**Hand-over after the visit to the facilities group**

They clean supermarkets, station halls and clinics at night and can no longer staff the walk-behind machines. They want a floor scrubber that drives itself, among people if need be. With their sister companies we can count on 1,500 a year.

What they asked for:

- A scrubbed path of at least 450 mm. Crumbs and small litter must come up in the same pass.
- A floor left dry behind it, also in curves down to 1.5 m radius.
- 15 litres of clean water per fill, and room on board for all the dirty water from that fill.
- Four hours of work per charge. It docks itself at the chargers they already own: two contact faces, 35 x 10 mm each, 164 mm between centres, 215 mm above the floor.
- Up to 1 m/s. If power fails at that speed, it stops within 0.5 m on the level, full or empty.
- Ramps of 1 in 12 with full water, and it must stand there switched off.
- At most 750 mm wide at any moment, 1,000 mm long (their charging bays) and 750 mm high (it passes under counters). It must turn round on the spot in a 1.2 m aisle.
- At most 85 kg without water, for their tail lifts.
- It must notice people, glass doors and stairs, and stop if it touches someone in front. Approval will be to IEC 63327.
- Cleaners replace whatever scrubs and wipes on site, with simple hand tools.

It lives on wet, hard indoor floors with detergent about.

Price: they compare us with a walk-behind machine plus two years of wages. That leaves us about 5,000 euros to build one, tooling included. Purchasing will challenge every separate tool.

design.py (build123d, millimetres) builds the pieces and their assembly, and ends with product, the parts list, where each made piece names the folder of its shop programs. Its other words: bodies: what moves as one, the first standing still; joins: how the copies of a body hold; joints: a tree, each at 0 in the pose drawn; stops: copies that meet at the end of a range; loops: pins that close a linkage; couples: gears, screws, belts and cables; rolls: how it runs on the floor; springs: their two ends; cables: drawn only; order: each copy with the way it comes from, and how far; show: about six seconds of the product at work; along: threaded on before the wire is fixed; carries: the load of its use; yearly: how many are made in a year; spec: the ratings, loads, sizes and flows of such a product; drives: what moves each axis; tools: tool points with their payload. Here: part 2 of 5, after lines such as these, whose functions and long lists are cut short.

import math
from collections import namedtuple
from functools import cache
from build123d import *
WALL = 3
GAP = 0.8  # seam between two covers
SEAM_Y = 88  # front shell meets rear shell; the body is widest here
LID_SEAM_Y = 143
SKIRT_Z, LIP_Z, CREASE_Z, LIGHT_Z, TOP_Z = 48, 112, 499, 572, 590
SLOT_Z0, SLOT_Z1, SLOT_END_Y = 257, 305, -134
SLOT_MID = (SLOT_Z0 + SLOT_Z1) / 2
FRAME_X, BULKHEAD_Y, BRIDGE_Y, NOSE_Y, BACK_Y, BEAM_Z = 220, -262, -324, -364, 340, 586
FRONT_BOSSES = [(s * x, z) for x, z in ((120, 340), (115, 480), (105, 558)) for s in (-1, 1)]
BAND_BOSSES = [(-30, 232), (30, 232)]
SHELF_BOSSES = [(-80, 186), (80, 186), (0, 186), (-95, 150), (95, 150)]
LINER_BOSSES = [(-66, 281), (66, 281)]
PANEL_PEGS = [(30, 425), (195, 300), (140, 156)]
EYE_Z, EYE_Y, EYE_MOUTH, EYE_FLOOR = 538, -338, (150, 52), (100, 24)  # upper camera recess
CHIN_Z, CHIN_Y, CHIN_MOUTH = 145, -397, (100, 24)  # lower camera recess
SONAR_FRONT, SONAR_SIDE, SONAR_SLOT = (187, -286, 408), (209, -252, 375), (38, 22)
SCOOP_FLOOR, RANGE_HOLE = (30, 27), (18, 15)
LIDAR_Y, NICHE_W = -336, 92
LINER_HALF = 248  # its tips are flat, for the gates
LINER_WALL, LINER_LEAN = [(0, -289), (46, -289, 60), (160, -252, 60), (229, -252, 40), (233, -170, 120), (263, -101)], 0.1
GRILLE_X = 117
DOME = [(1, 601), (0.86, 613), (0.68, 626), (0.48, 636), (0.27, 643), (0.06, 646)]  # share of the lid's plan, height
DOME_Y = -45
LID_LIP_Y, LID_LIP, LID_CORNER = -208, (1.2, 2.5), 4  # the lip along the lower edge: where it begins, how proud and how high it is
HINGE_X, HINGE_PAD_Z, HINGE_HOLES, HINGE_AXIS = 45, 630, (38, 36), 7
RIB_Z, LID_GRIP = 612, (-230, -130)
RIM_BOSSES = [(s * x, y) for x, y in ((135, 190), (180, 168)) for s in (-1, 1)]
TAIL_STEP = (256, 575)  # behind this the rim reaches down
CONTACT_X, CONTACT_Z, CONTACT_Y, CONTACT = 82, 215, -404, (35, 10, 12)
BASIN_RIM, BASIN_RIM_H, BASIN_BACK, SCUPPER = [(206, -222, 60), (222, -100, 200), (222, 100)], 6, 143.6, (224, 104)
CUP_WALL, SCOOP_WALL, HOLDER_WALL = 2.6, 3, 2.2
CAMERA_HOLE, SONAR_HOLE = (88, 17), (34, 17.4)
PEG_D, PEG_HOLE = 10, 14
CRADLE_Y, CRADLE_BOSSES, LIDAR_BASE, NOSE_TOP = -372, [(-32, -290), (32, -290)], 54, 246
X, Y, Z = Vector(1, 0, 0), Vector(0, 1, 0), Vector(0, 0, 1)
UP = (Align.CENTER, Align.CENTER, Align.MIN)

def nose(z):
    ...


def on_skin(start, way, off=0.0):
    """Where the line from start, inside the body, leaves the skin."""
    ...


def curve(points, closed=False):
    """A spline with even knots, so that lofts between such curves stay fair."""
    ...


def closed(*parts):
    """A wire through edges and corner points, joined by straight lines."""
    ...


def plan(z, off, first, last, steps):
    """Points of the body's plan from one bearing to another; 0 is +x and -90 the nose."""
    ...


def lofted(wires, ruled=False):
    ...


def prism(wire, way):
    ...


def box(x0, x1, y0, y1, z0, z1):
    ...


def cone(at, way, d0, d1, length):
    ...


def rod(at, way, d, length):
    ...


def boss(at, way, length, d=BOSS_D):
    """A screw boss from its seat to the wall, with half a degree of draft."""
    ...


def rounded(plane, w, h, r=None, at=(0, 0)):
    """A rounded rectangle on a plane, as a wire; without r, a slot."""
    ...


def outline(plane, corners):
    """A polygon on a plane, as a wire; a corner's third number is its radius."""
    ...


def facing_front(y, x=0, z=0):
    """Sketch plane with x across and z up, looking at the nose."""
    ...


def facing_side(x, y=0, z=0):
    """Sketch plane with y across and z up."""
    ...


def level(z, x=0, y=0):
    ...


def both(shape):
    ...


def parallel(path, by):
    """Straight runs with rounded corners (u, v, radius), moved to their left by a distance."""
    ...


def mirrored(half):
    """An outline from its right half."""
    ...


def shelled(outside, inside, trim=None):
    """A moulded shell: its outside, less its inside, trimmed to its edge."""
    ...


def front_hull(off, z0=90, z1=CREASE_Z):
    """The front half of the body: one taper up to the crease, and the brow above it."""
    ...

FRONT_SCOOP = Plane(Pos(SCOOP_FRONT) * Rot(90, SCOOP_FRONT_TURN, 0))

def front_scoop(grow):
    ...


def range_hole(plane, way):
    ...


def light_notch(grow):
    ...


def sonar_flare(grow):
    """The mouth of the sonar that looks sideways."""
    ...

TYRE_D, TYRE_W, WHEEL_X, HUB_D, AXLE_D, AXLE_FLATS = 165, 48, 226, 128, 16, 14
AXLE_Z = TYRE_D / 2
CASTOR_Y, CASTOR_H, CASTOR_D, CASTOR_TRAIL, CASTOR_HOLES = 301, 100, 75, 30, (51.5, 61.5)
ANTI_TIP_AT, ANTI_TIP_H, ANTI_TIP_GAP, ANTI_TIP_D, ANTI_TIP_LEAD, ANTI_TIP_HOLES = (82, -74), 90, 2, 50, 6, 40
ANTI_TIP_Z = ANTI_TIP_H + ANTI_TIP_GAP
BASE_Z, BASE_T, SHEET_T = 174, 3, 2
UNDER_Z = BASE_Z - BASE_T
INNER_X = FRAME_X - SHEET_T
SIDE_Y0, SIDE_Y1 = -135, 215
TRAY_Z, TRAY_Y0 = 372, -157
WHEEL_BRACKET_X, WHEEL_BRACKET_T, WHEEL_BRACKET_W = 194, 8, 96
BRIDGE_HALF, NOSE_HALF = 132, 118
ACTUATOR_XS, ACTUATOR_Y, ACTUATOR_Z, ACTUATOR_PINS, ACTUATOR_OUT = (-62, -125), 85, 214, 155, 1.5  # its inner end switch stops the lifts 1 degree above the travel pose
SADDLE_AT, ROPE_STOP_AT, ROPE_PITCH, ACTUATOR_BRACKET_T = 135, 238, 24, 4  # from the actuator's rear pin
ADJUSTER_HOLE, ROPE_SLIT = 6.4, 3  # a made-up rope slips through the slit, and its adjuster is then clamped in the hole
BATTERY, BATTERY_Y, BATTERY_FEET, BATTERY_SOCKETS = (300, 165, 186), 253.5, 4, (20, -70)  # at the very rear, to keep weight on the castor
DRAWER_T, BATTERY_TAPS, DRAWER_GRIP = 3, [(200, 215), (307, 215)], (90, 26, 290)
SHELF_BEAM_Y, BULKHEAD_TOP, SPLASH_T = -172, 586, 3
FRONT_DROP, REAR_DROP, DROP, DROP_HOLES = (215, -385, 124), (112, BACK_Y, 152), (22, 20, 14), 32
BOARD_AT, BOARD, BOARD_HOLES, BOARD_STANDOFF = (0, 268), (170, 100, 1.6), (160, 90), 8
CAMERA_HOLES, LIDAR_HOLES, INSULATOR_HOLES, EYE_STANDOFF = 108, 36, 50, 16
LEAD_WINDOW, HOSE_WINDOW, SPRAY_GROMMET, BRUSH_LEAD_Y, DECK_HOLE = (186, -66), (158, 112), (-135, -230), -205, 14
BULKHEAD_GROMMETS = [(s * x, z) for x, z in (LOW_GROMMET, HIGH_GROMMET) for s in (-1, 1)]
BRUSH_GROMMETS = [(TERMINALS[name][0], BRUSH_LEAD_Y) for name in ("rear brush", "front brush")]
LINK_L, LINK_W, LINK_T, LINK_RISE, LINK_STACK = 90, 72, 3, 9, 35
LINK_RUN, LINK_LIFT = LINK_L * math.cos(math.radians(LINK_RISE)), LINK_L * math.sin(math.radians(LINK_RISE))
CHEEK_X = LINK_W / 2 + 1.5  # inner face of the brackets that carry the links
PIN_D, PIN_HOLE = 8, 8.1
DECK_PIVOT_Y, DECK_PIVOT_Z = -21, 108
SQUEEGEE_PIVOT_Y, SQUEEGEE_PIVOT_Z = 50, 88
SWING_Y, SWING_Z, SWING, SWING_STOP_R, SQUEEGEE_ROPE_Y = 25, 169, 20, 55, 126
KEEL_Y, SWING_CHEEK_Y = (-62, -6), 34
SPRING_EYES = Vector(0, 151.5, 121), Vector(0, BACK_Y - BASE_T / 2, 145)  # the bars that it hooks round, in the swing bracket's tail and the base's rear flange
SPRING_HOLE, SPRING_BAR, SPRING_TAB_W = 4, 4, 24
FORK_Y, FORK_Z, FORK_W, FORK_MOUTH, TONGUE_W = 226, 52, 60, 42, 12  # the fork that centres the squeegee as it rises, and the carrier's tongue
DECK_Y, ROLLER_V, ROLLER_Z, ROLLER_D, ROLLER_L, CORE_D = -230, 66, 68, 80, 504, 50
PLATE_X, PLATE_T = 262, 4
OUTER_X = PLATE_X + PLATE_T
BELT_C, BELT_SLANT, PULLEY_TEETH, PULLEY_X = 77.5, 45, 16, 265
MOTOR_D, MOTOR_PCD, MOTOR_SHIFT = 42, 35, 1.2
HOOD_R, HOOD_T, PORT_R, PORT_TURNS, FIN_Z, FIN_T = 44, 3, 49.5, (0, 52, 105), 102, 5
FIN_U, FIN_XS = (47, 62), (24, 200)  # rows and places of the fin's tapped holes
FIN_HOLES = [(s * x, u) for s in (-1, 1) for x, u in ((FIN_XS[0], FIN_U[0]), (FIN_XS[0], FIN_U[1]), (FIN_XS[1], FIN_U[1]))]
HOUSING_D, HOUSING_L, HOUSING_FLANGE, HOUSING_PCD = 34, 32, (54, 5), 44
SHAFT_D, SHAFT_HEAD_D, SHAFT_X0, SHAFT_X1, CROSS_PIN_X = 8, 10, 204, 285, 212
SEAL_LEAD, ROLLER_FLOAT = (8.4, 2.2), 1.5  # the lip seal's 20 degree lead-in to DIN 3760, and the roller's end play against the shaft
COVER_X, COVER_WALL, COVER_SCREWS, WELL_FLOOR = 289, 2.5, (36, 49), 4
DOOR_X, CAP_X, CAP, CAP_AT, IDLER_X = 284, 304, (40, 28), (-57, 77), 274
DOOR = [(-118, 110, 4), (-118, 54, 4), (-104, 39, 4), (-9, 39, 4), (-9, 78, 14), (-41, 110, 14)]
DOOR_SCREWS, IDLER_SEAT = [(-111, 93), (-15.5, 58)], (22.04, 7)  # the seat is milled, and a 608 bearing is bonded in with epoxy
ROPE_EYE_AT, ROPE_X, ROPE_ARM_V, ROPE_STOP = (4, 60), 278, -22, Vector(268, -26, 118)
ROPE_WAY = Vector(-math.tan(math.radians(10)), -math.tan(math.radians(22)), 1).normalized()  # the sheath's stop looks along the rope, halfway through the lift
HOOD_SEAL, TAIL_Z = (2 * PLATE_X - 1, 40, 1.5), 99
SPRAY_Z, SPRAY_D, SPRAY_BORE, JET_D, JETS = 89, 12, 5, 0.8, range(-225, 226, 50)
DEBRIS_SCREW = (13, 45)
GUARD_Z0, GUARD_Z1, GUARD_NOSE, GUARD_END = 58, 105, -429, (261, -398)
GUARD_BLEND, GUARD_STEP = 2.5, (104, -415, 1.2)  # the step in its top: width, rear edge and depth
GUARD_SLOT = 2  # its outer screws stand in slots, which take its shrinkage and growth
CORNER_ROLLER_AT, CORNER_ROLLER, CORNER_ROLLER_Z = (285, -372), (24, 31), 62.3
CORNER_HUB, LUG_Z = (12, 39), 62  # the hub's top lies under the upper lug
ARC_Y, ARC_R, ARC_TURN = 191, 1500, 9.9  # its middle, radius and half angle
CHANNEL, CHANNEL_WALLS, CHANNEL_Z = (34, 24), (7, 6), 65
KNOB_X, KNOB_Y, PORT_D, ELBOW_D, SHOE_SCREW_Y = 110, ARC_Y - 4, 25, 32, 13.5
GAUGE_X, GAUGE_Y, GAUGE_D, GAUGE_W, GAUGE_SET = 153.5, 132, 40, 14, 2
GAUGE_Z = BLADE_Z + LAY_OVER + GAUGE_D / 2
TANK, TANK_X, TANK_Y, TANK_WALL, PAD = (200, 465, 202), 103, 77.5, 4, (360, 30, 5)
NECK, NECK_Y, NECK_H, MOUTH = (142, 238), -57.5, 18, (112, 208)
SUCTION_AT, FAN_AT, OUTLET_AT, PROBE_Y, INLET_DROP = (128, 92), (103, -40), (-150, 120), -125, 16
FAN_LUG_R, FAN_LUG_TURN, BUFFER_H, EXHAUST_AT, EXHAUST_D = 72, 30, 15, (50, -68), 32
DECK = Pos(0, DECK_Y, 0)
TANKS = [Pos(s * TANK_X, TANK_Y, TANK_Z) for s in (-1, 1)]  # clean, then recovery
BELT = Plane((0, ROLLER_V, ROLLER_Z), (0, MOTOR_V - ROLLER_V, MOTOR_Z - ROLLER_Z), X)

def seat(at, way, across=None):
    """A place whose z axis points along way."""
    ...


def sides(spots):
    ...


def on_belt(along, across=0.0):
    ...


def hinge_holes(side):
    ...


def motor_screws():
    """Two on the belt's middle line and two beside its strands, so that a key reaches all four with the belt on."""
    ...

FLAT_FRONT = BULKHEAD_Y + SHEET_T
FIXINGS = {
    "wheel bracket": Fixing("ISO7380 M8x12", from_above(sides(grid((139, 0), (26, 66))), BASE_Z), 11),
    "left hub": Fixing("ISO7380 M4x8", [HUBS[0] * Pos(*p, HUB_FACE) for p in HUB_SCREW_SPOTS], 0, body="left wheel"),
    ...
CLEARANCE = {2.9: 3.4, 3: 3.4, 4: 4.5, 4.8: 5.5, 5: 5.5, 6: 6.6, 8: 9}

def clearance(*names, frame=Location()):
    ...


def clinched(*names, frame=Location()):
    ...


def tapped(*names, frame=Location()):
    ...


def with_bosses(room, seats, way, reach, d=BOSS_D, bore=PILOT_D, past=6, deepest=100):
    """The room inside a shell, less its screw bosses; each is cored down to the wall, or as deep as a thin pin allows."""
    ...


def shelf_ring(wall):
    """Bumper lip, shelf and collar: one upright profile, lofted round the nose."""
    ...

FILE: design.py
@cache
def scoop_forms():  # a piece of its own, bonded in, since it reaches over shelf and shell
    with BuildPart() as outside:
        add(front_hull(0, 120, 260))
        add(shelf_ring(0) & box(70, 230, -460, -300, 150, 240))
        add([front_scoop(0), range_hole(FRONT_SCOOP, Y)], mode=Mode.SUBTRACT)
    with BuildPart() as inside:
        add(box(40, 260, -480, -300, 130, 280))
        add(front_scoop(SCOOP_WALL), mode=Mode.SUBTRACT)
    return outside.part, inside.part, box(60, 240, -470, -320, 140, 255)


@cache
def make_left_scoop():
    return shelled(*scoop_forms())


def make_right_scoop():
    with BuildPart() as cup:
        add(make_left_scoop())
        mirror(about=Plane.YZ, mode=Mode.REPLACE)
    return cup.part


@cache
def sonar_holder_forms():  # a piece of its own, bonded in, since it opens across the shell's pull
    x, y, z = SONAR_SIDE
    with BuildPart() as outside:
        add(front_hull(0, 320, 430))
        add([sonar_flare(0), prism(rounded(facing_side(x - 5, y, z), *SONAR_HOLE), X * 7)], mode=Mode.SUBTRACT)
    with BuildPart() as inside:
        add(box(150, 290, -330, -150, 310, 440))
        add(sonar_flare(HOLDER_WALL), mode=Mode.SUBTRACT)
    return outside.part, inside.part, box(170, 280, -310, -170, 330, 420)


@cache
def make_left_sonar_holder():
    return shelled(*sonar_holder_forms())


def make_right_sonar_holder():
    with BuildPart() as holder:
        add(make_left_sonar_holder())
        mirror(about=Plane.YZ, mode=Mode.REPLACE)
    return holder.part


def liner_pocket(grow):
    """The open part of the lidar slot: between floor and ceiling, in front of the liner's wall."""
    def wall(z, lean):
        line = parallel(mirrored(LINER_WALL[::-1])[::-1], grow + lean)
        return outline(level(z), line + [(300, line[-1][1]), (300, -460), (-300, -460), (-300, line[0][1])])
    low, high = SLOT_Z0 - grow, SLOT_Z1 + grow
    with BuildPart() as pocket:
        add(lofted([wall(SLOT_MID + dz, LINER_LEAN * dz) for dz in (-35, 35)], True))
        add(prism(outline(facing_side(-330), [(-470, low - 1), (-80, low + 2.5), (-80, high - 4.8), (-470, high + 2)]), X * 660), mode=Mode.INTERSECT)
    return pocket.part


def grille():
    slots = [(u, 4.6 * row) for row in range(-3, 4) for u in (11 * k + 5.5 * (row % 2 == 0) for k in range(-3, 4)) if abs(u) < 35 - 3.5 * abs(row)]
    return [prism(rounded(facing_front(-240, s * (GRILLE_X + u), SLOT_MID + v), 8.6 - 0.19 * abs(u), 2.2, 1), -Y * 50) for s in (-1, 1) for u, v in slots]


@cache
def slot_liner_forms():
    with BuildPart() as outside:
        add(front_hull(-WALL - 0.6, 230, 330))
        add(liner_pocket(0), mode=Mode.SUBTRACT)
        add(grille(), mode=Mode.SUBTRACT)
    with BuildPart() as room:
        add(box(-320, 320, -450, -60, 220, 340))
        add(liner_pocket(CUP_WALL), mode=Mode.SUBTRACT)
        add(prism(outline(level(240), [(-NICHE_W / 2, CRADLE_Y), (NICHE_W / 2, CRADLE_Y), (NICHE_W / 2 + 1, -250), (-NICHE_W / 2 - 1, -250)]), Z * 19))
        add(prism(rounded(facing_front(-250, z=280), NICHE_W + 1, 45, 1), -Y * 62))

    def reach(p):
        return min((q - p).length for q, _ in liner_pocket(CUP_WALL).find_intersection_points(Axis(p, -Y)))
    return outside.part, with_bosses(room.part, [Vector(x, BULKHEAD_Y, z) for x, z in LINER_BOSSES], -Y, reach), box(-LINER_HALF, LINER_HALF, -440, -95, 235, 325)


def make_slot_liner():
    return shelled(*slot_liner_forms())


@cache
def lidar_cradle_forms():
    half, floor = NICHE_W / 2 - 0.4, SLOT_Z0 - 0.1
    with BuildPart() as outside:
        add(lofted([rounded(level(z, 0, (CRADLE_Y - 272) / 2 + 0.2), 2 * half - less, -272.4 - CRADLE_Y - less, 2) for z, less in ((244, 0), (301, 1.2))], True))
        add(prism(rounded(level(250, 0, LIDAR_Y), LIDAR_BASE + 1, LIDAR_BASE + 1, 18.5), Z * 60), mode=Mode.SUBTRACT)
        add(lofted([rounded(level(z, 0, -310), 2 * half - 7 + grow, 69 + grow, 6) for z, grow in ((floor, 0), (310, 2))], True), mode=Mode.SUBTRACT)
        add(lofted([rounded(level(z, 0, -345), 130, 110 + grow, 1) for z, grow in ((floor, 0), (310, 2))], True), mode=Mode.SUBTRACT)
    with BuildPart() as room:
        add(box(-70, 70, -400, -250, 220, floor - CUP_WALL))
    seats = [Vector(x, y, NOSE_TOP) for x, y in CRADLE_BOSSES]
    return outside.part, with_bosses(room.part, seats, Z, lambda p: floor - CUP_WALL - p.Z, 6, 2.3), None


def make_lidar_cradle():
    return shelled(*lidar_cradle_forms())


@cache
def light_strip_forms():
    with BuildPart() as trim:
        add(light_notch(-0.1))
        add(across([(nose(TOP_Z) - 60, TOP_Z + 0.45), (-200, TOP_Z - 1.7), (-200, 620), (nose(TOP_Z) - 60, 620)], 320), mode=Mode.SUBTRACT)
    return front_hull(0.3, CREASE_Z, 604), front_hull(-WALL, CREASE_Z, 610), trim.part


def make_light_strip():
    return shelled(*light_strip_forms())


def make_led_strip():
    with BuildPart() as strip:
        rings = []
        for p in plan(LIGHT_Z + 9, 0, -54, -126, 16):
            out = Vector(p.X, p.Y - SEAM_Y, 0).normalized()
            rings.append(closed(*(on_skin((0, SEAM_Y, LIGHT_Z + z), out, -WALL - off) for z, off in ((5, 0.15), (13, 0.15), (13, 2.2), (5, 2.2)))))
        add(lofted(rings))
    return strip.part


@cache
def dome(wall):
    """Lid and rear rim as one body: a skirt, a bevel and the crown."""
    def section(off, z, share=1):
        return Wire([curve([(p.X * share, DOME_Y + (p.Y - DOME_Y) * share, z) for p in plan(TOP_Z, off - wall, -90, 270, 56)[:-1]], True)])
    crown = [section(-6 + 0.7 * wall, z - wall, share) for share, z in DOME]
    with BuildPart() as body:
        add(lofted([section(1.3, 560 - wall), section(-0.3, 595 - 0.7 * wall), crown[0]], True))
        add(lofted(crown))
    return body.part


def lid_lip():
    proud, high = LID_LIP
    rings = [Wire([curve([(p.X, p.Y, z) for p in plan(TOP_Z, off, -90, 270, 56)[:-1]], True)]) for z, off in ((TOP_Z - 4, proud + 0.2), (TOP_Z + high, proud))]
    return lofted(rings, True) & across([(LID_LIP_Y - 1, TOP_Z - 5), (TAIL_STEP[0] - 5, TOP_Z - 5), (TAIL_STEP[0] - 6, TOP_Z + 5), (LID_LIP_Y, TOP_Z + 5)])


def hinge_pad(grow):
    return lofted([rounded(level(z, 0, LID_SEAM_Y), 154 + 2 * grow + more, 58 + 2 * grow + more, 5 + grow) for z, more in ((HINGE_PAD_Z - grow, 0), (660, 6))], True)


def hinge_rib(x):  # it leads the hinge's torque into the crown
    wedge = prism(outline(facing_front(310), [(x - 0.65, RIB_Z), (x + 0.65, RIB_Z), (x + 1, 650), (x - 1, 650)]), -Y * 310)
    return wedge & across([(10, 650), (110, RIB_Z), (310, RIB_Z), (310, 650)])


@cache
def top_forms():
    holes = hinge_holes(-1) + hinge_holes(1)
    with BuildPart() as outside:
        add([dome(0), lid_lip()])
        add(prism(rounded(level(TOP_Z - 5, *LID_GRIP), 26, 80, 12), Z * 8))  # a hold for the fingers
        add([hinge_pad(0), *(rod(p + Z, -Z, 6, 11) for p in holes)], mode=Mode.SUBTRACT)  # for M5 heat-set inserts
    with BuildPart() as room:
        add(dome(WALL))
        add([hinge_pad(WALL), *(boss(p - Z * 12, Z, 11, 11) for p in holes), *(hinge_rib(p.X) for p in hinge_holes(1))], mode=Mode.SUBTRACT)

    def reach(p):
        return max(q.Z for q, _ in dome(WALL).find_intersection_points(Axis(p, Z))) - p.Z
    return outside.part, with_bosses(room.part, [Vector(x, y, BEAM_Z) for x, y in RIM_BOSSES], Z, reach)


def lid_forms():
    return *top_forms(), across([(-450, TOP_Z + 0.05), (LID_SEAM_Y - GAP, TOP_Z + 0.05, LID_CORNER), (LID_SEAM_Y - GAP, 720), (-450, 720)])


def rear_rim_forms():
    y, z = TAIL_STEP
    side = [(LID_SEAM_Y + GAP, 720), (LID_SEAM_Y + GAP, TOP_Z), (y - 1.5, TOP_Z), (y + 2.6, z + 0.4, 8), (440, z), (440, 720)]
    with BuildPart() as trim:
        add(prism(outline(facing_side(-300), side), X * 600))
        add(box(-205, 205, LID_SEAM_Y + 12, 215, BEAM_Z - 2, 600))
    return *top_forms(), trim.part


def make_lid():
    return shelled(*lid_forms())


def make_rear_rim():
    return shelled(*rear_rim_forms())


def neck_ring(off, z):
    """The outline of a tank's neck at a height above its roof, grown by off."""
    grow = off - z * math.tan(math.radians(2))
    return rounded(level(TANK[2] + z, 0, NECK_Y), NECK[0] + 2 * grow, NECK[1] + 2 * grow, 34 + grow)


@cache
def splash_cover_forms():
    """A basin sealed round both necks. It sheds spilt water outside the side frames, ties the bulkhead to the top beam, and backs the shells' upper edges."""
    z, top, (x, y) = BULKHEAD_TOP, BULKHEAD_TOP + SPLASH_T, SCUPPER
    edge = [p - Z for p in plan(z, -WALL - 0.9, 3, -183, 38)]
    floor = closed(curve(edge), *((u, v, z - 1) for u, v in ((-x, y), (-x, BASIN_BACK), (x, BASIN_BACK), (x, y))))
    probes = sides([(TANK_X, PROBE_Y)])

    def ridge(path):
        return lofted([outline(level(height), parallel(path, half) + parallel(path, -half)[::-1]) for height, half in ((top - 0.5, 1.2), (top + BASIN_RIM_H, 1.05))], True)
    with BuildPart() as outside:
        add([prism(floor, Z * (SPLASH_T + 1)), ridge(mirrored(BASIN_RIM[::-1])), ridge([(s * (x - 0.2), BASIN_BACK - 1.25) for s in (-1, 1)])])
        add([cone((*p, top - 1), Z, 33, 32, 8) for p in probes])
        add([prism(neck_ring(2, 6).moved(place), Z * 5) for place in TANKS] + clearance("splash cover", "splash cover rear"), mode=Mode.SUBTRACT)
    with BuildPart() as inside:
        add([box(-300, 300, -450, 200, z - 40, z), *(cone((*p, z - 1), Z, 27.4, 26.4, 8) for p in probes)])
    return outside.part, inside.part, None


def make_splash_cover():
    return shelled(*splash_cover_forms())


def make_camera_window():
    with BuildPart() as window:
        with BuildSketch():
            SlotOverall(CAMERA_HOLE[0] + 10, CAMERA_HOLE[1] + 7)
        extrude(amount=2)
    return window.part


def make_range_window():
    with BuildPart() as window:
        with BuildSketch():
            RectangleRounded(SCOOP_FLOOR[0] - 4, SCOOP_FLOOR[1] - 3, 1.5)
        extrude(amount=1.5)
    return window.part


# ================================================================ frame
def flat(plane, corners, t):
    return prism(outline(plane, corners), plane.z_dir * t)


def bent(plane, path, t, length, r=None):
    """A strip of sheet along its middle line, with bends of inner radius r."""
    line = [path[0], *((*c, (r or t) + t / 2) for c in path[1:-1]), path[-1]]
    return flat(plane, parallel(line, t / 2) + parallel(line, -t / 2)[::-1], length)


def bent_along_x(path, t, x0, x1, r=None):
    return bent(facing_side(x0), path, t, x1 - x0, r)


def bent_along_y(path, t, y0, y1, r=None):
    return bent(facing_front(y1), path, t, y1 - y0, r)


def bent_along_z(path, t, z0, z1, r=None):
    return bent(level(z0), path, t, z1 - z0, r)


def across(corners, reach=300):
    """An outline in y and z, right through the body."""
    return flat(facing_side(-reach), corners, 2 * reach)


def window(z, at, w, h, r):
    return prism(rounded(level(z - 6, *at), w, h, r), Z * 12)


def slot(plane, run, width, depth):
    """A slot along a plane's x axis, with run between its centres."""
    with BuildPart() as cutter:
        with BuildSketch(plane):
            SlotCenterToCenter(run, width)
        extrude(amount=depth)
    return cutter.part


def keyhole(at, way, out, length=30):
    """The hole for a rope's adjuster, slit to the sheet's edge."""
    place = seat(at, way, out)
    return [rod((0, 0, -6), Z, ADJUSTER_HOLE, 8).moved(place), box(0, length, -ROPE_SLIT / 2, ROPE_SLIT / 2, -6, 2).moved(place)]


def spring_hole(eye):
    return rod(eye + Z * (SPRING_BAR + SPRING_HOLE) / 2 - Y * 3, Y, SPRING_HOLE, 6)


def swing_slot(radius, width, turn):
    with BuildPart() as cutter:
        with BuildSketch(level(UNDER_Z - 1, 0, SWING_Y)):
            SlotArc(Edge.make_circle(radius, start_angle=90 - turn, end_angle=90 + turn), width)
        extrude(amount=BASE_T + 2)
    return cutter.part


def make_base():
    t, mid = BASE_T, BASE_Z - BASE_T / 2
    edge, back, front = INNER_X - 2 * t, BACK_Y - 2 * t, FLAT_FRONT + 2 * t
    with BuildPart() as base:
        add(flat(level(UNDER_Z), mirrored([(NOSE_HALF + 7, front, 3), (NOSE_HALF + 7, -268, 3), (edge, -268, 15), (edge, 302, 20), (150, back, 20)]), t))
        add(both(bent_along_y([(edge - 5, mid), (INNER_X - t / 2, mid), (INNER_X - t / 2, 206)], t, SIDE_Y0, SIDE_Y1)))
        add(bent_along_x([(back - 5, mid), (BACK_Y - t / 2, mid), (BACK_Y - t / 2, SPRING_EYES[1].Z - SPRING_BAR / 2)], t, -137, 137))
        add(bent_along_x([(front + 5, mid), (FLAT_FRONT + t / 2, mid), (FLAT_FRONT + t / 2, 192)], t, -NOSE_HALF, NOSE_HALF))  # it backs the bulkhead when the bumper is hit
        add([*(rod((*p, mid - 3), Z, DECK_HOLE, 6) for p in BRUSH_GROMMETS + [SPRAY_GROMMET]), window(mid, HOSE_WINDOW, 66, 56, 24),
             rod((*EXHAUST_AT, mid - 3), Z, EXHAUST_D + 4, 6), *both(rod((*LEAD_WINDOW, mid - 3), Z, 25, 6))], mode=Mode.SUBTRACT)  # ways for leads, hose and exhaust air
        add([swing_slot(SWING_STOP_R, 10.6, SWING - 0.3), swing_slot(SQUEEGEE_ROPE_Y - SWING_Y, 14, SWING + 2), spring_hole(SPRING_EYES[1])], mode=Mode.SUBTRACT)
        add(clearance("wheel bracket", "castor bracket", "anti-tip bracket", "keel", "swing stud", "rope bracket", "shelf beam"), mode=Mode.SUBTRACT)
        add(clinched("actuator bracket", "actuator", "servo drive", "switchgear", "side frame", "rear shell low", "rear drop sensor"), mode=Mode.SUBTRACT)
    return base.part


def make_shelf_beam():
    """An angle whose ends lie a millimetre inside the shelf's wings, and take a knock or a hand's weight on them."""
    t, y, half = SHEET_T, SHELF_BEAM_Y - SHEET_T / 2, 210
    with BuildPart() as beam:
        add(bent_along_x([(SHELF_BEAM_Y - 21, UNDER_Z - t / 2), (y, UNDER_Z - t / 2), (y, 150)], t, -half, half))
        add(flat(facing_front(SHELF_BEAM_Y), mirrored([(310, 138, 2), (301, 149.5, 25), (260, 159.5), (258, UNDER_Z - 2 * t, 2)]), t))
        add(clinched("shelf beam"), mode=Mode.SUBTRACT)
    return beam.part


def make_battery_drawer():
    """It slides in from the rear; its slots run on the heads of the castor bracket's screws."""
    t, mid, half, (w, h, z) = DRAWER_T, BASE_Z + DRAWER_T / 2, BATTERY[0] / 2, DRAWER_GRIP
    front, back, wall = BATTERY_Y - BATTERY[1] / 2, BACK_Y - t, half - 3 * t
    x, y, _ = FIXINGS["castor bracket"].seats[-1].position
    with BuildPart() as drawer:
        add(flat(level(BASE_Z), mirrored([(x - 5.75, front, 4), (x - 5.75, y + 6, 5.5), (x + 5.75, y + 6, 5.5), (x + 5.75, front, 4), (half - t, front, 3), (half - t, back, 3)]), t))
        add(both(bent_along_y([(half - 8, mid), (half + t / 2, mid), (half + t / 2, 230)], t, front + 5, back - 6)))
        add(bent_along_x([(back - 5, mid), (BACK_Y + t / 2, mid), (BACK_Y + t / 2, 200)], t, -wall, wall))
        add(flat(facing_front(BACK_Y + t), mirrored([(wall, 190), (wall, 330, 15), (60, 365, 15), (60, 400, 10)]), t))
        add([prism(rounded(facing_front(BACK_Y + 5, 0, z), w, h), -Y * 7), *clearance("battery", "drawer")], mode=Mode.SUBTRACT)
    return drawer.part


def make_wheel_bracket():
    t, x, half = WHEEL_BRACKET_T, WHEEL_BRACKET_X - WHEEL_BRACKET_T / 2, WHEEL_BRACKET_W / 2
    with BuildPart() as bracket:
        add(bent_along_y([(114, UNDER_Z - t / 2), (x, UNDER_Z - t / 2), (x, 40)], t, -half, half, 15))
        add(across([(-half, 180), (-half, 122, 20), (-21, AXLE_Z - 24, 18), (21, AXLE_Z - 24, 18), (half, 122, 20), (half, 180)]), mode=Mode.INTERSECT)
        with BuildSketch(facing_side(x - t, 0, AXLE_Z)):  # takes the hub motor's flats
            Circle(AXLE_D / 2 + 0.15)
            Rectangle(AXLE_FLATS + 0.3, 30, mode=Mode.INTERSECT)
        extrude(amount=2 * t, mode=Mode.SUBTRACT)
        add(tapped("wheel bracket"), mode=Mode.SUBTRACT)
    return bracket.part


def make_castor_bracket():
    """A hat under the base; the fork at its front takes the carrier's tongue."""
    low, high, throat = CASTOR_H + 2, UNDER_Z - 2, TONGUE_W / 2 + 0.5
    with BuildPart() as bracket:
        add(bent_along_y([(-92, high), (-53, high), (-53, low), (53, low), (53, high), (92, high)], 4, CASTOR_Y - 42, CASTOR_Y + 42))
        add(across([(CASTOR_Y - 42, 90), (CASTOR_Y + 42, 90), (CASTOR_Y + 42, 120), (CASTOR_Y + 30, 155), (CASTOR_Y + 30, 180), (CASTOR_Y - 42, 180)]), mode=Mode.INTERSECT)
        add(bent_along_x([(CASTOR_Y - 40, low), (FORK_Y, low), (FORK_Y, FORK_Z)], 4, -FORK_W / 2, FORK_W / 2))
        add(flat(facing_front(FORK_Y + 3), mirrored([(FORK_MOUTH / 2 + 1, FORK_Z - 1), (throat, CHANNEL_Z, 3), (throat, CHANNEL_Z + 7, 2)]), 6), mode=Mode.SUBTRACT)
        add([*clearance("castor"), *clinched("castor bracket")], mode=Mode.SUBTRACT)
    return bracket.part


def make_anti_tip_bracket():
    """About its middle plane; it hangs from the base behind the deck."""
    low, high, y = ANTI_TIP_Z + 2, UNDER_Z - 2, ANTI_TIP_AT[1]
    with BuildPart() as bracket:
        add(bent_along_x([(y - 16, low), (y + 24, low), (y + 24, high), (0, high)], 4, -30, 30))
        add(clearance("anti-tip castor", frame=Pos(ANTI_TIP_AT[0], 0)) + clinched("anti-tip bracket", frame=Pos(ANTI_TIP_AT[0], 0)), mode=Mode.SUBTRACT)
    return bracket.part


def cheeks(z_web, z_end, y0, y1):
    """A channel of 3 mm sheet that takes the links between its cheeks."""
    x = CHEEK_X + 1.5
    return bent_along_y([(-x, z_end), (-x, z_web), (x, z_web), (x, z_end)], 3, y0, y1)


def pin_holes(y, z):
    return [rod((-60, y, z + k * LINK_STACK), X, PIN_HOLE, 120) for k in (0, 1)]


def make_keel():
    with BuildPart() as keel:
        add(cheeks(UNDER_Z - 1.5, 90, *KEEL_Y))
        add(across([(KEEL_Y[0], 180), (KEEL_Y[0], 150), (-33, DECK_PIVOT_Z - 13, 8), (KEEL_Y[1], DECK_PIVOT_Z - 13, 8), (KEEL_Y[1], 180)]), mode=Mode.INTERSECT)
        add(pin_holes(DECK_PIVOT_Y, DECK_PIVOT_Z) + clinched("keel"), mode=Mode.SUBTRACT)
    return keel.part


def make_swing_bracket():
    """Its tail is bent down, so that the centring spring also takes the raised squeegee's overhang off the bushes."""
    y0, y1, edge = SWING_CHEEK_Y, SQUEEGEE_PIVOT_Y + 16, CHEEK_X - 3
    eye, mid, tab = SPRING_EYES[0], SWING_Z - 1.5, SPRING_TAB_W / 2
    root, tip = eye.Y - 8, eye.Z - SPRING_BAR / 2
    with BuildPart() as bracket:
        add(cheeks(SWING_Z - 1.5, 60, y0, y1))
        add(across([(y0, 180), (y0, SQUEEGEE_PIVOT_Z - 8, 10), (y1, SQUEEGEE_PIVOT_Z - 8, 10), (y1, 180)]), mode=Mode.INTERSECT)
        add(flat(level(SWING_Z - 3), mirrored([(22, SWING_Y - 23, 16), (edge, y0), (edge, y1), (tab, root)]), 3))
        add(bent_along_x([(root, mid), (eye.Y, mid), (eye.Y, tip + 10)], 3, -tab, tab))
        add(flat(facing_front(eye.Y + 1.5), mirrored([(tab, tip + 10), (tab, tip, 6)]), 3))
        add([*pin_holes(SQUEEGEE_PIVOT_Y, SQUEEGEE_PIVOT_Z), spring_hole(eye), *clinched("swing stop"),
             rod((0, SWING_Y, SWING_Z - 4), Z, 24, 5), *keyhole((0, SQUEEGEE_ROPE_Y, SWING_Z), Z, X)], mode=Mode.SUBTRACT)
    return bracket.part


def make_carrier():
    """Its ears carry the gauge wheels in upright slots; the squeegee slides in from the rear on its loosened knobs."""
    y, mid, ear, bend = SQUEEGEE_PIVOT_Y + LINK_RUN, CHANNEL_Z + 1.5, GAUGE_X - 1.5, GAUGE_X - 6
    top, edge, neck = SQUEEGEE_PIVOT_Z + LINK_LIFT + LINK_STACK + 11, CHEEK_X - 3, ARC_Y + 23
    wing = [(edge, 156, 2.5), (128, 156, 3), (128, GAUGE_Y - 14, 5), (bend, GAUGE_Y - 14), (bend, KNOB_Y + 14, 15), (KNOB_X - 20, KNOB_Y + 16), (30, neck, 10)]
    with BuildPart() as carrier:
        add(cheeks(mid, top + 5, y - 12, y + 11))
        add(across([(y - 12, 60), (y - 12, top, 10), (y + 11, top, 10), (y + 11, 60)]), mode=Mode.INTERSECT)
        add(flat(level(CHANNEL_Z), mirrored([(16, SQUEEGEE_ROPE_Y - 10, 5), (edge, y - 12), *wing, (TONGUE_W / 2, neck, 4), (TONGUE_W / 2, FORK_Y + 3, 2)]), 3))
        add(both(bent_along_y([(bend - 5, mid), (ear, mid), (ear, GAUGE_Z - 12)], 3, GAUGE_Y - 14, GAUGE_Y + 14)))
        add([*pin_holes(y, SQUEEGEE_PIVOT_Z + LINK_LIFT), rod((0, ARC_Y, CHANNEL_Z - 1), Z, ELBOW_D + 0.5, 5), rod((0, SQUEEGEE_ROPE_Y, CHANNEL_Z - 1), Z, 5.5, 5)], mode=Mode.SUBTRACT)
        add(both(slot(Plane((KNOB_X, KNOB_Y + 15, CHANNEL_Z - 1), Y, Z), 30, 6.6, 5)) + both(slot(Plane((ear - 2, GAUGE_Y, GAUGE_Z), Z, X), 2 * GAUGE_SET, 6.6, 4)), mode=Mode.SUBTRACT)
    return carrier.part


def make_deck_bracket():
    y, top = DECK_PIVOT_Y - LINK_RUN, DECK_PIVOT_Z + LINK_LIFT + LINK_STACK + 9.5
    with BuildPart() as bracket:
        add(cheeks(FIN_Z + 1.5, top + 5, y - 16, y + 14))
        add(across([(y - 16, 90), (y - 16, top, 13), (y + 14, top, 13), (y + 14, 90)]), mode=Mode.INTERSECT)
        add(pin_holes(y, DECK_PIVOT_Z + LINK_LIFT) + clearance("deck bracket"), mode=Mode.SUBTRACT)
    return bracket.part


def make_link():
    t, x, web = LINK_T, (LINK_W - LINK_T) / 2, (25, 65)
    with BuildPart() as link:
        add(bent_along_y([(-x, 0), (-x, -16.5), (x, -16.5), (x, 0)], t, *web))
        for side in (-1, 1):
            add(flat(facing_side(side * x - t / 2), [(-10, 10, 9.5), (-10, -10, 9.5), (web[0], -10), (web[1], -10), (LINK_L + 10, -10, 9.5), (LINK_L + 10, 10, 9.5)], t))
        add([rod((-50, y, 0), X, 10, 100) for y in (0, LINK_L)], mode=Mode.SUBTRACT)  # reamed for the bushes
    return link.part


def make_rope_bracket():
    """A cranked arm, wide at its root; its tip is bent on a skew line, square to the rope."""
    t, root, tip, top = 4, 14, 8, Vector(218, ROPE_ARM_V, UNDER_Z - 2)
    down = Vector(math.cos(math.radians(62)), 0, -math.sin(math.radians(62)))
    slope = Plane(top, down, down.cross(Y))
    knee, line = top + down * 12, ROPE_WAY.cross(slope.z_dir).normalized()
    out, middle = line.cross(ROPE_WAY), ROPE_STOP - ROPE_WAY * t / 2
    reach = (middle - top).dot(slope.z_dir) / out.dot(slope.z_dir)
    fold = Plane(middle - out * reach - line * tip, out, line)
    start = fold.origin + slope.z_dir.cross(line) * 8
    with BuildPart() as bracket:
        add(bent_along_y([(158, top.Z), (top.X, top.Z), (knee.X, knee.Z)], t, top.Y - root, top.Y + root))
        add(flat(slope.offset(-t / 2), [(12, -root), *(tuple(slope.to_local_coords(start + line * along))[:2] for along in (0, 2 * tip)), (12, root)], t))
        add([bent(fold, [tuple(fold.to_local_coords(start))[:2], (0, 0), (reach, 0)], t, 2 * tip), rod(ROPE_STOP, -ROPE_WAY, 2 * tip, t)])
        add([*clinched("rope bracket", frame=DECK), *keyhole(ROPE_STOP, ROPE_WAY, out)], mode=Mode.SUBTRACT)
    return bracket.part

def make_actuator_bracket():
    """About the actuator's rear pin: one wall carries its tube, the other stops the ropes' sheaths."""
    t, mid, top = ACTUATOR_BRACKET_T, BASE_Z + ACTUATOR_BRACKET_T / 2, ACTUATOR_Z + 26
    with BuildPart() as bracket:
        add(bent_along_x([(-SADDLE_AT, top + 4), (-SADDLE_AT, mid), (-ROPE_STOP_AT, mid), (-ROPE_STOP_AT, top + 4)], t, -26, 26))
        add(flat(facing_front(0), mirrored([(26, 160), (26, top, 12)]), 300), mode=Mode.INTERSECT)
        add([rod((0, 5 - SADDLE_AT, ACTUATOR_Z), -Y, 36.4, 10), *(cut for k, out in ((-1, X), (1, Z)) for cut in keyhole((0, -ROPE_STOP_AT - t / 2, ACTUATOR_Z + k * ROPE_PITCH / 2), -Y, out)),
             *clearance("actuator bracket", frame=Pos(ACTUATOR_XS[0], ACTUATOR_Y))], mode=Mode.SUBTRACT)
    return bracket.part


def make_side_frame():
    """One flat plate serves both sides; it stands with its inner face at x = 0."""
    frame = Pos(INNER_X, 0, 0)
    with BuildPart() as plate:
        add(flat(facing_side(0), [(SIDE_Y0, UNDER_Z, 6), (64, UNDER_Z, 6), (72, 140, 6), (SIDE_Y1, 140, 6), (SIDE_Y1, 578, 8), (108, 578, 8), (108, 500, 20), (-60, 404, 20), (SIDE_Y0, 404, 8)], SHEET_T))
        add([prism(rounded(facing_side(-1, y, z), w, h, 20), X * 4) for y, z, w, h in ((62, 290, 180, 130), (150, 455, 70, 70))], mode=Mode.SUBTRACT)  # a hand reaches the stop cock and the strainer
        add([rod((-1, *p), X, PEG_HOLE, 4) for p in PANEL_PEGS], mode=Mode.SUBTRACT)
        add(clearance("side frame", "tray", "beam", "panel top", frame=frame) + clinched("bulkhead", frame=frame), mode=Mode.SUBTRACT)
    return plate.part


def make_tank_tray():
    t, mid, top = SHEET_T, TRAY_Z - SHEET_T / 2, TRAY_Z + 28
    edge, back, front = INNER_X - 2 * t, BACK_Y - 2 * t, TRAY_Y0 + 2 * t
    with BuildPart() as tray:
        add(flat(level(TRAY_Z - t), mirrored([(edge, front, 10), (edge, 255, 20), (135, back, 20)]), t))
        add(both(bent_along_y([(edge - 5, mid), (INNER_X - t / 2, mid), (INNER_X - t / 2, top)], t, SIDE_Y0, SIDE_Y1)))
        add(bent_along_x([(back - 5, mid), (BACK_Y - t / 2, mid), (BACK_Y - t / 2, top)], t, -92, 92))
        add(bent_along_x([(front + 5, mid), (TRAY_Y0 + t / 2, mid), (TRAY_Y0 + t / 2, top)], t, -175, 175))
        add([rod((*p, mid - 3), Z, d, 6) for p, d in ((SUCTION_AT, 50), (FAN_AT, 50), (OUTLET_AT, 58))], mode=Mode.SUBTRACT)
        add(clearance("water units", "buffer") + clinched("tray", "drawer", "rear shell high"), mode=Mode.SUBTRACT)
    return tray.part


def make_top_beam():
    t, mid, x = SHEET_T, BEAM_Z - SHEET_T / 2, INNER_X - SHEET_T / 2
    with BuildPart() as beam:
        add(bent_along_y([(-x, 506), (-x, mid), (x, mid), (x, 506)], t, 112, 206))
        add(across([(112, 506, 6), (206, 506, 6), (206, 600), (152, 600), (152, 560, 6), (112, 538, 6)]), mode=Mode.INTERSECT)
        add(bent_along_x([(156, mid), (149, mid), (149, BEAM_Z + 12)], t, -180, 180))
        add(both(flat(level(BEAM_Z - t), [(186, 156), (186, 116, 6), (210, 116, 6), (210, 156)], t)))
        add(clearance("rim") + clinched("beam", "panel top", "splash cover rear"), mode=Mode.SUBTRACT)
    return beam.part


def make_bulkhead():
    t, mid, x = SHEET_T, BULKHEAD_Y + SHEET_T / 2, FRAME_X + SHEET_T / 2
    edge, foot, wings = x - 1.5 * t, 179, ((204, 246), (316, 354))  # the deck's ropes pass under the lower wings
    with BuildPart() as wall:
        add(flat(facing_front(FLAT_FRONT), mirrored([(185, foot, 5), (200, wings[0][0], 5), (edge, wings[0][0]), (edge, wings[0][1]), (92, wings[0][1], 5), (92, wings[1][0], 5), (edge, wings[1][0]), (edge, wings[1][1]), (184, wings[1][1], 5), (184, BULKHEAD_TOP - 2 * t, 15)]), t))
        add(bent_along_x([(mid, BULKHEAD_TOP - 10), (mid, BULKHEAD_TOP - t / 2), (BULKHEAD_Y + 22, BULKHEAD_TOP - t / 2)], t, -150, 150))
        for z0, z1 in wings:
            add(both(bent_along_z([(edge - 5, mid), (x, mid), (x, -74)], t, z0, z1)))
        add([rod((x, mid + 3, z), -Y, 12, 6) for x, z in FRONT_BOSSES + BAND_BOSSES], mode=Mode.SUBTRACT)  # ways for the screwdriver
        add([rod((x, mid + 3, z + 1), -Y, 11, 6) for x, z in SHELF_BOSSES if z > foot], mode=Mode.SUBTRACT)
        add([rod((x, mid + 3, z), -Y, 20, 6) for x, z in BULKHEAD_GROMMETS], mode=Mode.SUBTRACT)
        add(clearance("bulkhead", "bridge", "nose", "liner") + clinched("splash cover", "computer", "converter", "board"), mode=Mode.SUBTRACT)
    return wall.part


def hat(half, y, z0, z1):
    """A hat section that stands off the bulkhead's front."""
    x, front, back = half - SHEET_T / 2, y + SHEET_T / 2, BULKHEAD_Y - SHEET_T / 2
    return bent_along_z([(-half - 25, back), (-x, back), (-x, front), (x, front), (x, back), (half + 25, back)], SHEET_T, z0, z1)


def make_sensor_bridge():
    with BuildPart() as bridge:
        add(hat(BRIDGE_HALF, BRIDGE_Y, 324, 572))
        add([prism(rounded(facing_front(BRIDGE_Y + 5, 0, z), w, h, r), -Y * 10) for z, w, h, r in ((EYE_Z, 92, 27, 2), (420, 180, 150, 20))], mode=Mode.SUBTRACT)
        add(prism(rounded(facing_side(-200, -293, 445), 26, 130, 12), X * 400), mode=Mode.SUBTRACT)
        add(clearance("front shell") + clinched("bridge", "upper camera"), mode=Mode.SUBTRACT)
    return bridge.part


def make_nose_bracket():
    t, top = SHEET_T, NOSE_TOP - 2 * SHEET_T
    with BuildPart() as bracket:
        add(hat(NOSE_HALF, NOSE_Y, 128, top))
        add(across([(-370, 128), (-352, 128, 6), (-290, 179, 6), (-250, 179), (-250, top), (-370, top)]), mode=Mode.INTERSECT)
        add(bent_along_x([(NOSE_Y + t / 2, top - 5), (NOSE_Y + t / 2, NOSE_TOP - t / 2), (-280, NOSE_TOP - t / 2)], t, -44, 44))
        add([*both(prism(rounded(facing_front(NOSE_Y + 5, CONTACT_X, CONTACT_Z), CONTACT[0] - 1, 12, 3), -Y * 10)), prism(rounded(facing_front(NOSE_Y + 5, 0, CHIN_Z), 30, 14, 4), -Y * 10),
             prism(rounded(facing_side(-200, -310, 210), 44, 26, 12), X * 400), rod((0, LIDAR_Y + 4, NOSE_TOP - 4), Z, 14, 6)], mode=Mode.SUBTRACT)
        add(clearance("band", "shelf", "cradle", "lidar") + clinched("nose", "lower camera", "insulator"), mode=Mode.SUBTRACT)
    return bracket.part


def turned(profile):
    """A piece of revolution about z, from (diameter, z) corners."""
    with BuildPart() as piece:
        with BuildSketch(Plane.XZ):
            Polygon(*[(d / 2, z) for d, z in profile], align=None)
        revolve(axis=Axis.Z)
    return piece.part


STUD_D, STUD_FLANGE, STUD_H = 20, (46, 5), 12
BUSH_D, BUSH_T, BUSH_SPIGOT = 24.05, 1.85, 1.4
POST_FOOT, POST_D, POST_H, POST_BORE = (40, 10), 24, ACTUATOR_Z - 10 - BASE_Z, 6.6


def make_actuator_post():
    d, t = POST_FOOT
    return turned([(POST_BORE, 0), (d - 1, 0), (d, 0.5), (d, t), (POST_D, t), (POST_D, POST_H - 0.5), (POST_D - 1, POST_H), (POST_BORE, POST_H)])


def make_swing_stud():
    d, t = STUD_FLANGE
    return turned([(8, 0), (d - 1, 0), (d, 0.5), (d, t), (STUD_D, t), (STUD_D, STUD_H - 0.5), (STUD_D - 1, STUD_H), (8, STUD_H)])


def make_swing_bush():
    return turned([(STUD_D + 0.1, 0), (STUD_FLANGE[0], 0), (STUD_FLANGE[0], BUSH_T), (BUSH_D, BUSH_T), (BUSH_D, BUSH_T + BUSH_SPIGOT - 0.3), (BUSH_D - 0.6, BUSH_T + BUSH_SPIGOT), (STUD_D + 0.1, BUSH_T + BUSH_SPIGOT)])


PIN_GRIP, PIN_GROOVE, PIN_TIP = 2 * (CHEEK_X + 3) + 0.8, (6, 0.8), 3  # grooves for DIN 6799 clips


def make_link_pin():
    (root, width), z, end = PIN_GROOVE, PIN_GRIP / 2, PIN_GRIP / 2 + PIN_TIP
    half = [(PIN_D, z), (root, z), (root, z + width), (PIN_D, z + width), (PIN_D, end - 0.5), (PIN_D - 1, end), (0, end)]
    return turned([(d, -z) for d, z in half[::-1]] + half)


SPRING_D, SPRING_WIRE, SPRING_SHORT = 12, 1.6, 3
SPRING_WAY = (SPRING_EYES[1] - SPRING_EYES[0]).normalized()
SPRING_ENDS = SPRING_EYES[0] + SPRING_WAY * SPRING_SHORT, SPRING_EYES[1] - SPRING_WAY * SPRING_SHORT
SPRING_L = round((SPRING_ENDS[1] - SPRING_ENDS[0]).length, 1)


def make_centring_spring():
    return turned([(SPRING_D - 2 * SPRING_WIRE, 0), (SPRING_D, 0), (SPRING_D, SPRING_L), (SPRING_D - 2 * SPRING_WIRE, SPRING_L)])


@cache
def insulator_forms():
    """About the middle of its foot, with z towards the nose."""
    w, h, depth = CONTACT
    floor = NOSE_Y - CONTACT_Y - depth
    with BuildPart() as outside:
        add(lofted([rounded(level(-1), w + 5.2, h + 5.2, 2), rounded(level(floor + 7), w + 4.4, h + 4.4, 1.6)], True))
        add(prism(rounded(level(-1), INSULATOR_HOLES + 9, h + 6, 3), Z * 3.5))
        add(lofted([rounded(level(floor), w + 0.2, h + 0.2, 0.3), rounded(level(floor + 8), w + 0.4, h + 0.4, 0.3)], True), mode=Mode.SUBTRACT)
        add([rod((k * 10, 0, floor - 3), Z, 4.5, 4) for k in (-1, 1)] + [rod((k * INSULATOR_HOLES / 2, 0, -2), Z, 3.4, 6) for k in (-1, 1)], mode=Mode.SUBTRACT)
    return outside.part, lofted([rounded(level(-2), w + 0.4, h + 0.6, 1), rounded(level(floor - 2.5), w - 0.2, h, 0.8)], True), box(-50, 50, -30, 30, 0, 70)


def make_insulator():
    return shelled(*insulator_forms())


def make_contact():
    w, h, depth = CONTACT
    with BuildPart() as contact:
        Box(w, h, depth, align=UP)
        add([rod((k * 10, 0, 0), Z, 4, 7) for k in (-1, 1)] + [rod((k * 10, 0, 0), Z, 3.3, 9) for k in (-1, 1)], mode=Mode.SUBTRACT)
    return contact.part


def make_board():
    with BuildPart() as board:
        with BuildSketch():
            RectangleRounded(*BOARD[:2], 3)
            with GridLocations(BOARD_HOLES[0] / 2, BOARD_HOLES[1], 3, 2):
                Circle(1.6, mode=Mode.SUBTRACT)
        extrude(amount=BOARD[2])
    return board.part


# ================================================================ brush deck; pieces are about the deck's middle, on the floor
def countersinks(*names):
    return [cone((0, 0, 0), -Z, 9.1, 4.5, 2.3).moved(DECK.inverse() * place) for n in names for place in FIXINGS[n].seats]


def make_deck_plate():
    arch = ROLLER_D / 2 + 1.5
    with BuildPart() as plate:
        add(flat(facing_side(PLATE_X), [(-124, 52, 5), (-110, 38, 5), (110, 38, 5), (124, 52, 5), (124, 98, 10), (100, 120, 10), (56, 126, 10), (34, 146, 12), (-10, 146, 10), (-10, 104, 5), (-34, 104, 5), (-42, 126, 8), (-100, 119, 10), (-124, 98, 10)], PLATE_T))
        add([rod((PLATE_X - 1, v, z), X, d, 6) for v, z, d in ((-ROLLER_V, ROLLER_Z, 2 * arch), (ROLLER_V, ROLLER_Z, 19))], mode=Mode.SUBTRACT)
        add([slot(BELT.offset(PLATE_X - 1), 2 * MOTOR_SHIFT, width, 6).translate(BELT.x_dir * along + BELT.y_dir * across)
             for (along, across), width in [((BELT_C, 0), 18.2), *((p, 4.5) for p in motor_screws())]], mode=Mode.SUBTRACT)  # the motor slides on its spigot to tension the belt
        add(slot(Plane((PLATE_X - 1, DEBRIS_SCREW[0], DEBRIS_SCREW[1] - 5), Z, X), 10, 4.5, 6), mode=Mode.SUBTRACT)  # the tray drops out once its thumb screws are loosened
        add(box(PLATE_X - 1, OUTER_X + 1, -ROLLER_V - 34, -ROLLER_V + 34, 30, 50), mode=Mode.SUBTRACT)
        add(clearance("hood", "housing", "spray bar", frame=DECK) + tapped("belt cover", "door", frame=DECK) + clinched("rope eye", frame=DECK), mode=Mode.SUBTRACT)
        add(countersinks("hood", "housing"), mode=Mode.SUBTRACT)
    return plate.part


def hood_section():
    """The extrusion about the roller's axis: an arch, a fin outwards, a tail inwards and three screw ports."""
    ports = [(PORT_R * math.cos(math.radians(t)), PORT_R * math.sin(math.radians(t))) for t in PORT_TURNS]
    with BuildSketch() as section:
        Circle(HOOD_R + HOOD_T)
        Polygon((-60, 28), (0, 28), (0, -7), (60, -7), (60, 60), (-60, 60), align=None, mode=Mode.INTERSECT)
        with Locations((50, FIN_Z - ROLLER_Z - FIN_T / 2)):
            Rectangle(40, FIN_T)
        with Locations((-44, TAIL_Z - ROLLER_Z - HOOD_T / 2)):
            Rectangle(28, HOOD_T)
        with Locations(*ports):
            Circle(4.3)
        Circle(HOOD_R, mode=Mode.SUBTRACT)
        with Locations(*ports):
            Circle(1.65, mode=Mode.SUBTRACT)
    return section.sketch, ports


def make_hood():
    section, ports = hood_section()
    with BuildPart() as hood:
        with BuildSketch(facing_side(0)):
            add(section)
        extrude(amount=PLATE_X, both=True)
        add([rod((s * PLATE_X, *p), -X * s, 4, 14) for s in (-1, 1) for p in ports], mode=Mode.SUBTRACT)
        add([rod((*p, FIN_Z - ROLLER_Z + 1), -Z, 5, FIN_T + 2) for p in FIN_HOLES], mode=Mode.SUBTRACT)
    return hood.part


def make_hood_seal():  # it shuts the slot between the hoods, over the spray bar
    with BuildPart() as seal:
        with BuildSketch():
            RectangleRounded(*HOOD_SEAL[:2], 2)
            Circle(4.1, mode=Mode.SUBTRACT)  # it grips the spray elbow
        extrude(amount=HOOD_SEAL[2])
    return seal.part


def make_bearing_housing():
    """z = 0 on the deck plate: two 608 bearings on that side, and the lip seal at the far end."""
    d, t = HOUSING_FLANGE
    with BuildPart() as housing:
        add(turned([(22.8, 0), (d, 0), (d, -t), (HOUSING_D, -t), (HOUSING_D, 0.5 - HOUSING_L), (HOUSING_D - 1, -HOUSING_L), (22.8, -HOUSING_L), (22, 0.4 - HOUSING_L),
                    (22, 7 - HOUSING_L), (18, 7 - HOUSING_L), (18, -14), (22, -14), (22, -0.4)]))
        with PolarLocations(HOUSING_PCD / 2, 3, 90):
            Cylinder(2, 12, mode=Mode.SUBTRACT)
    return housing.part


SHAFT_SHOULDER, SHAFT_L, SHAFT_FLAT = PLATE_X - 14 - SHAFT_X0, SHAFT_X1 - SHAFT_X0, (PULLEY_X - SHAFT_X0, 8, 0.5)


def make_drive_shaft():
    d, head, groove = SHAFT_D, SHAFT_HEAD_D, SHAFT_SHOULDER + 14  # DIN 471 groove
    with BuildPart() as shaft:
        add(turned([(0, 0), (SEAL_LEAD[0], 0), (head, SEAL_LEAD[1]), (head, SHAFT_SHOULDER), (d, SHAFT_SHOULDER), (d, groove), (7.6, groove), (7.6, groove + 0.9), (d, groove + 0.9), (d, SHAFT_L - 0.5), (d - 1, SHAFT_L), (2.3, SHAFT_L), (0, SHAFT_L - 2)]))
        start, length, depth = SHAFT_FLAT
        add([box(d / 2 - depth, d, -d, d, start, start + length), rod((-10, 0, CROSS_PIN_X - SHAFT_X0), X, 4, 20)], mode=Mode.SUBTRACT)
    return shaft.part


def cup(section, x0, x1, wall, edge):
    """Outside and inside of a cover that opens towards -x, with a degree of draft and a rounded edge."""
    forms = []
    for inset in (0, wall):
        with BuildPart() as form:
            extrude(Face(section(facing_side(x0 - 1 - inset), inset)), amount=x1 - x0 + 1, dir=X, taper=1)
            fillet(form.faces().sort_by(Axis.X)[-1].edges(), max(edge - inset, 0.6))
        forms.append(form.part)
    return forms


def screw_wells(outside, inside, spots, depth):
    with BuildPart() as out:
        add(outside)
        add([cone((OUTER_X + WELL_FLOOR, *p), X, 7.6, 8.2, depth) for p in spots] + [rod((OUTER_X - 2, *p), X, 4.5, 7) for p in spots], mode=Mode.SUBTRACT)
    with BuildPart() as room:
        add(inside)
        add([cone((OUTER_X - 0.5, *p), X, 10.8, 11.5, depth) for p in spots], mode=Mode.SUBTRACT)
    return out.part, room.part, box(OUTER_X, 350, -200, 200, -20, 220)


@cache
def belt_cover_forms():
    def section(plane, inset):
        low, high = 26 - inset, 25 - inset
        lean = math.asin((low - high) / BELT_C)
        at = lambda along, across: plane.from_local_coords(on_belt(along, across))
        s, c = math.sin(lean), math.cos(lean)
        return closed(Edge.make_three_point_arc(at(low * s, low * c), at(-low, 0), at(low * s, -low * c)),
                      Edge.make_three_point_arc(at(BELT_C + high * s, -high * c), at(BELT_C + high, 0), at(BELT_C + high * s, high * c)))
    outside, inside = cup(section, OUTER_X, COVER_X, COVER_WALL, 3.5)
    with BuildPart() as marked:
        add(outside)
        add(cone((COVER_X - 0.7, ROLLER_V, ROLLER_Z), X, 8, 10, 1), mode=Mode.SUBTRACT)
    return screw_wells(marked.part, inside, [on_belt(along) for along in COVER_SCREWS], 22)


def make_belt_cover():
    return shelled(*belt_cover_forms())


@cache
def bearing_door_forms():
    def section(plane, inset):
        return outline(plane, parallel([DOOR[-1][:2], *DOOR, DOOR[0][:2]], inset)[1:-1])

    def cap(plane, inset):
        return rounded(plane, CAP[0] - 2 * inset, CAP[1] - 2 * inset, 4 - inset, CAP_AT)
    door, cap = cup(section, OUTER_X, DOOR_X, COVER_WALL, 1.5), cup(cap, DOOR_X - 4, CAP_X, COVER_WALL, 3)
    axis = (-ROLLER_V, ROLLER_Z)
    with BuildPart() as outside:
        add([door[0], cap[0]])
        add([box(DOOR_X - 0.6, DOOR_X + 1, -125, CAP_AT[0] - CAP[0] / 2 - 1, 75.5, 76.5),
             flat(facing_side(DOOR_X - 0.6), parallel([(-100, 99), (-46, 99, 12), (-28, 81)], 0.5) + parallel([(-100, 99), (-46, 99, 12), (-28, 81)], -0.5)[::-1], 2)], mode=Mode.SUBTRACT)
    with BuildPart() as inside:
        add([door[1], cap[1]])
        add(turned([(21.2, 0), (26, 0), (26.6, CAP_X - IDLER_X), (19.5, CAP_X - IDLER_X), (20, 6.6), (21, 6.6)]).moved(seat((IDLER_X, *axis), X)), mode=Mode.SUBTRACT)
    return screw_wells(outside.part, inside.part, DOOR_SCREWS, 17)


def make_bearing_door():
    with BuildPart() as door:
        add(shelled(*bearing_door_forms()))
        add(rod((IDLER_X, -ROLLER_V, ROLLER_Z), X, *IDLER_SEAT), mode=Mode.SUBTRACT)
    return door.part


def roller_pocket():
    """The room between the two lugs that carry a corner roller."""
    x = OUTER_X + 3.5
    return flat(facing_front(-340), [(x, LUG_Z), (x + 70, LUG_Z - 0.7), (x + 70, FIN_Z + 0.7), (x, FIN_Z)], 50)


@cache
def guard_forms():
    (x, y), (wide, edge, deep) = GUARD_END, GUARD_STEP

    def front(z, inset):
        """The bow of the guard and its two returns."""
        return [Vector(x + 8 - inset, y + 14, z), Edge.make_three_point_arc((x - 0.6 * inset, y + inset, z), (0, GUARD_NOSE + inset, z), (0.6 * inset - x, y + inset, z)), Vector(inset - x - 8, y + 14, z)]
    back = DECK_Y - ROLLER_V - FIN_U[1] + 20
    rx, ry = CORNER_ROLLER_AT
    web = OUTER_X + 0.6  # it laps the deck plate, which takes a knock on the roller
    lugs = [(web, y + 12), (web + 1.5, y + 12), (web + 5, ry - 10), (rx + 10, ry - 10, 9.5), (rx + 10, ry + 10, 9.5), (web + 4, ry + 10), (web + 4, ry + 23), (web, ry + 23)]

    def lug_plan(z, inset):
        return outline(level(z), parallel([lugs[-1], *lugs, lugs[0]], inset)[1:-1])
    with BuildPart() as outside:
        add(lofted([closed(*front(z, inset), (inset - x - 8, -360, z), (12 - x, -360, z), (12 - x, back, z), (x - 12, back, z), (x - 12, -360, z), (x + 8 - inset, -360, z)) for z, inset in ((GUARD_Z0 - 2, 0), (GUARD_Z1, 0.9))], True))
        fillet(outside.faces().sort_by(Axis.Z)[-1].edges().sort_by(Axis.Y)[0], GUARD_BLEND)
        add(prism(rounded(level(GUARD_Z1 - deep, 0, edge - 15), wide, 30, 4), Z * 3), mode=Mode.SUBTRACT)
        add(both(flat(level(GUARD_Z0 - 2), lugs, GUARD_Z1 - GUARD_Z0 + 2)))
        add(clearance("guard") + both(rod((rx, ry, FIN_Z - 2), Z, 6.2, 6)), mode=Mode.SUBTRACT)
        add(both(slot(level(FIN_Z - 0.5, FIN_XS[1], DECK_Y - ROLLER_V - FIN_U[1]), GUARD_SLOT, CLEARANCE[5], 4)), mode=Mode.SUBTRACT)
        add(both(prism(rounded(level(FIN_Z - 2, FRONT_DROP[0], FRONT_DROP[1] + DROP[2] / 2), 32, 24, 5), Z * 6)), mode=Mode.SUBTRACT)  # the drop sensors look through here
    with BuildPart() as inside:
        add(lofted([closed(*front(z, inset), (-330, y + 14 + more, z), (-330, -320, z), (330, -320, z), (330, y + 14 + more, z)) for z, inset, more in ((GUARD_Z0 - 4, 2.8, 0), (FIN_Z, 4.2, -0.9))], True))
        add(prism(rounded(level(FIN_Z - deep, 0, edge - 13), wide + 4, 30, 6), Z * 3), mode=Mode.SUBTRACT)
        add(both(lofted([lug_plan(GUARD_Z0 - 5, 0.55), lug_plan(FIN_Z + 1, 0.05)], True)), mode=Mode.SUBTRACT)
        add(both(rod((rx, ry, GUARD_Z0 - 4), Z, 6.2, 10)))
    return outside.part, inside.part, box(-325, 325, -470, -325, GUARD_Z0, 150)


def make_guard():
    with BuildPart() as guard:
        add(shelled(*guard_forms()))
        add(both(roller_pocket()), mode=Mode.SUBTRACT)
    return guard.part


def make_corner_roller():
    (d, h), (hub, top) = CORNER_ROLLER, CORNER_HUB
    return turned([(6.2, 0), (d - 2, 0), (d, 1), (d, h - 1), (d - 2, h), (hub, h), (hub, top), (6.2, top)])


def make_debris_tray():
    with BuildPart() as tray:
        add(bent_along_x([(-21.5, 66), (-21.5, 36.5), (21.5, 36.5), (21.5, 66)], 1, 2 - PLATE_X, PLATE_X - 2))
        add(both(bent_along_y([(PLATE_X - 8, 36.5), (PLATE_X - 0.5, 36.5), (PLATE_X - 0.5, 52)], 1, -19, 19)))
        add(clinched("debris tray", frame=DECK) + [rod((x, 0, 35), Z, 3, 3) for x in range(-200, 201, 50)], mode=Mode.SUBTRACT)
    return tray.part


JET_WAY = Vector(0, math.cos(math.radians(15)), -math.sin(math.radians(15)))


def make_spray_bar():  # its end screws and its elbow go in with thread sealant
    with BuildPart() as bar:
        add(rod((-PLATE_X, 0, 0), X, SPRAY_D, 2 * PLATE_X))
        add(rod((-PLATE_X, 0, 0), X, SPRAY_BORE, 2 * PLATE_X), mode=Mode.SUBTRACT)
        add([*both(rod((PLATE_X, 0, 0), -X, 6, 10)), rod((0, 0, 0), Z, 5, 8), *(rod((x, 0, 0), JET_WAY, JET_D, 8) for x in JETS)], mode=Mode.SUBTRACT)
    return bar.part
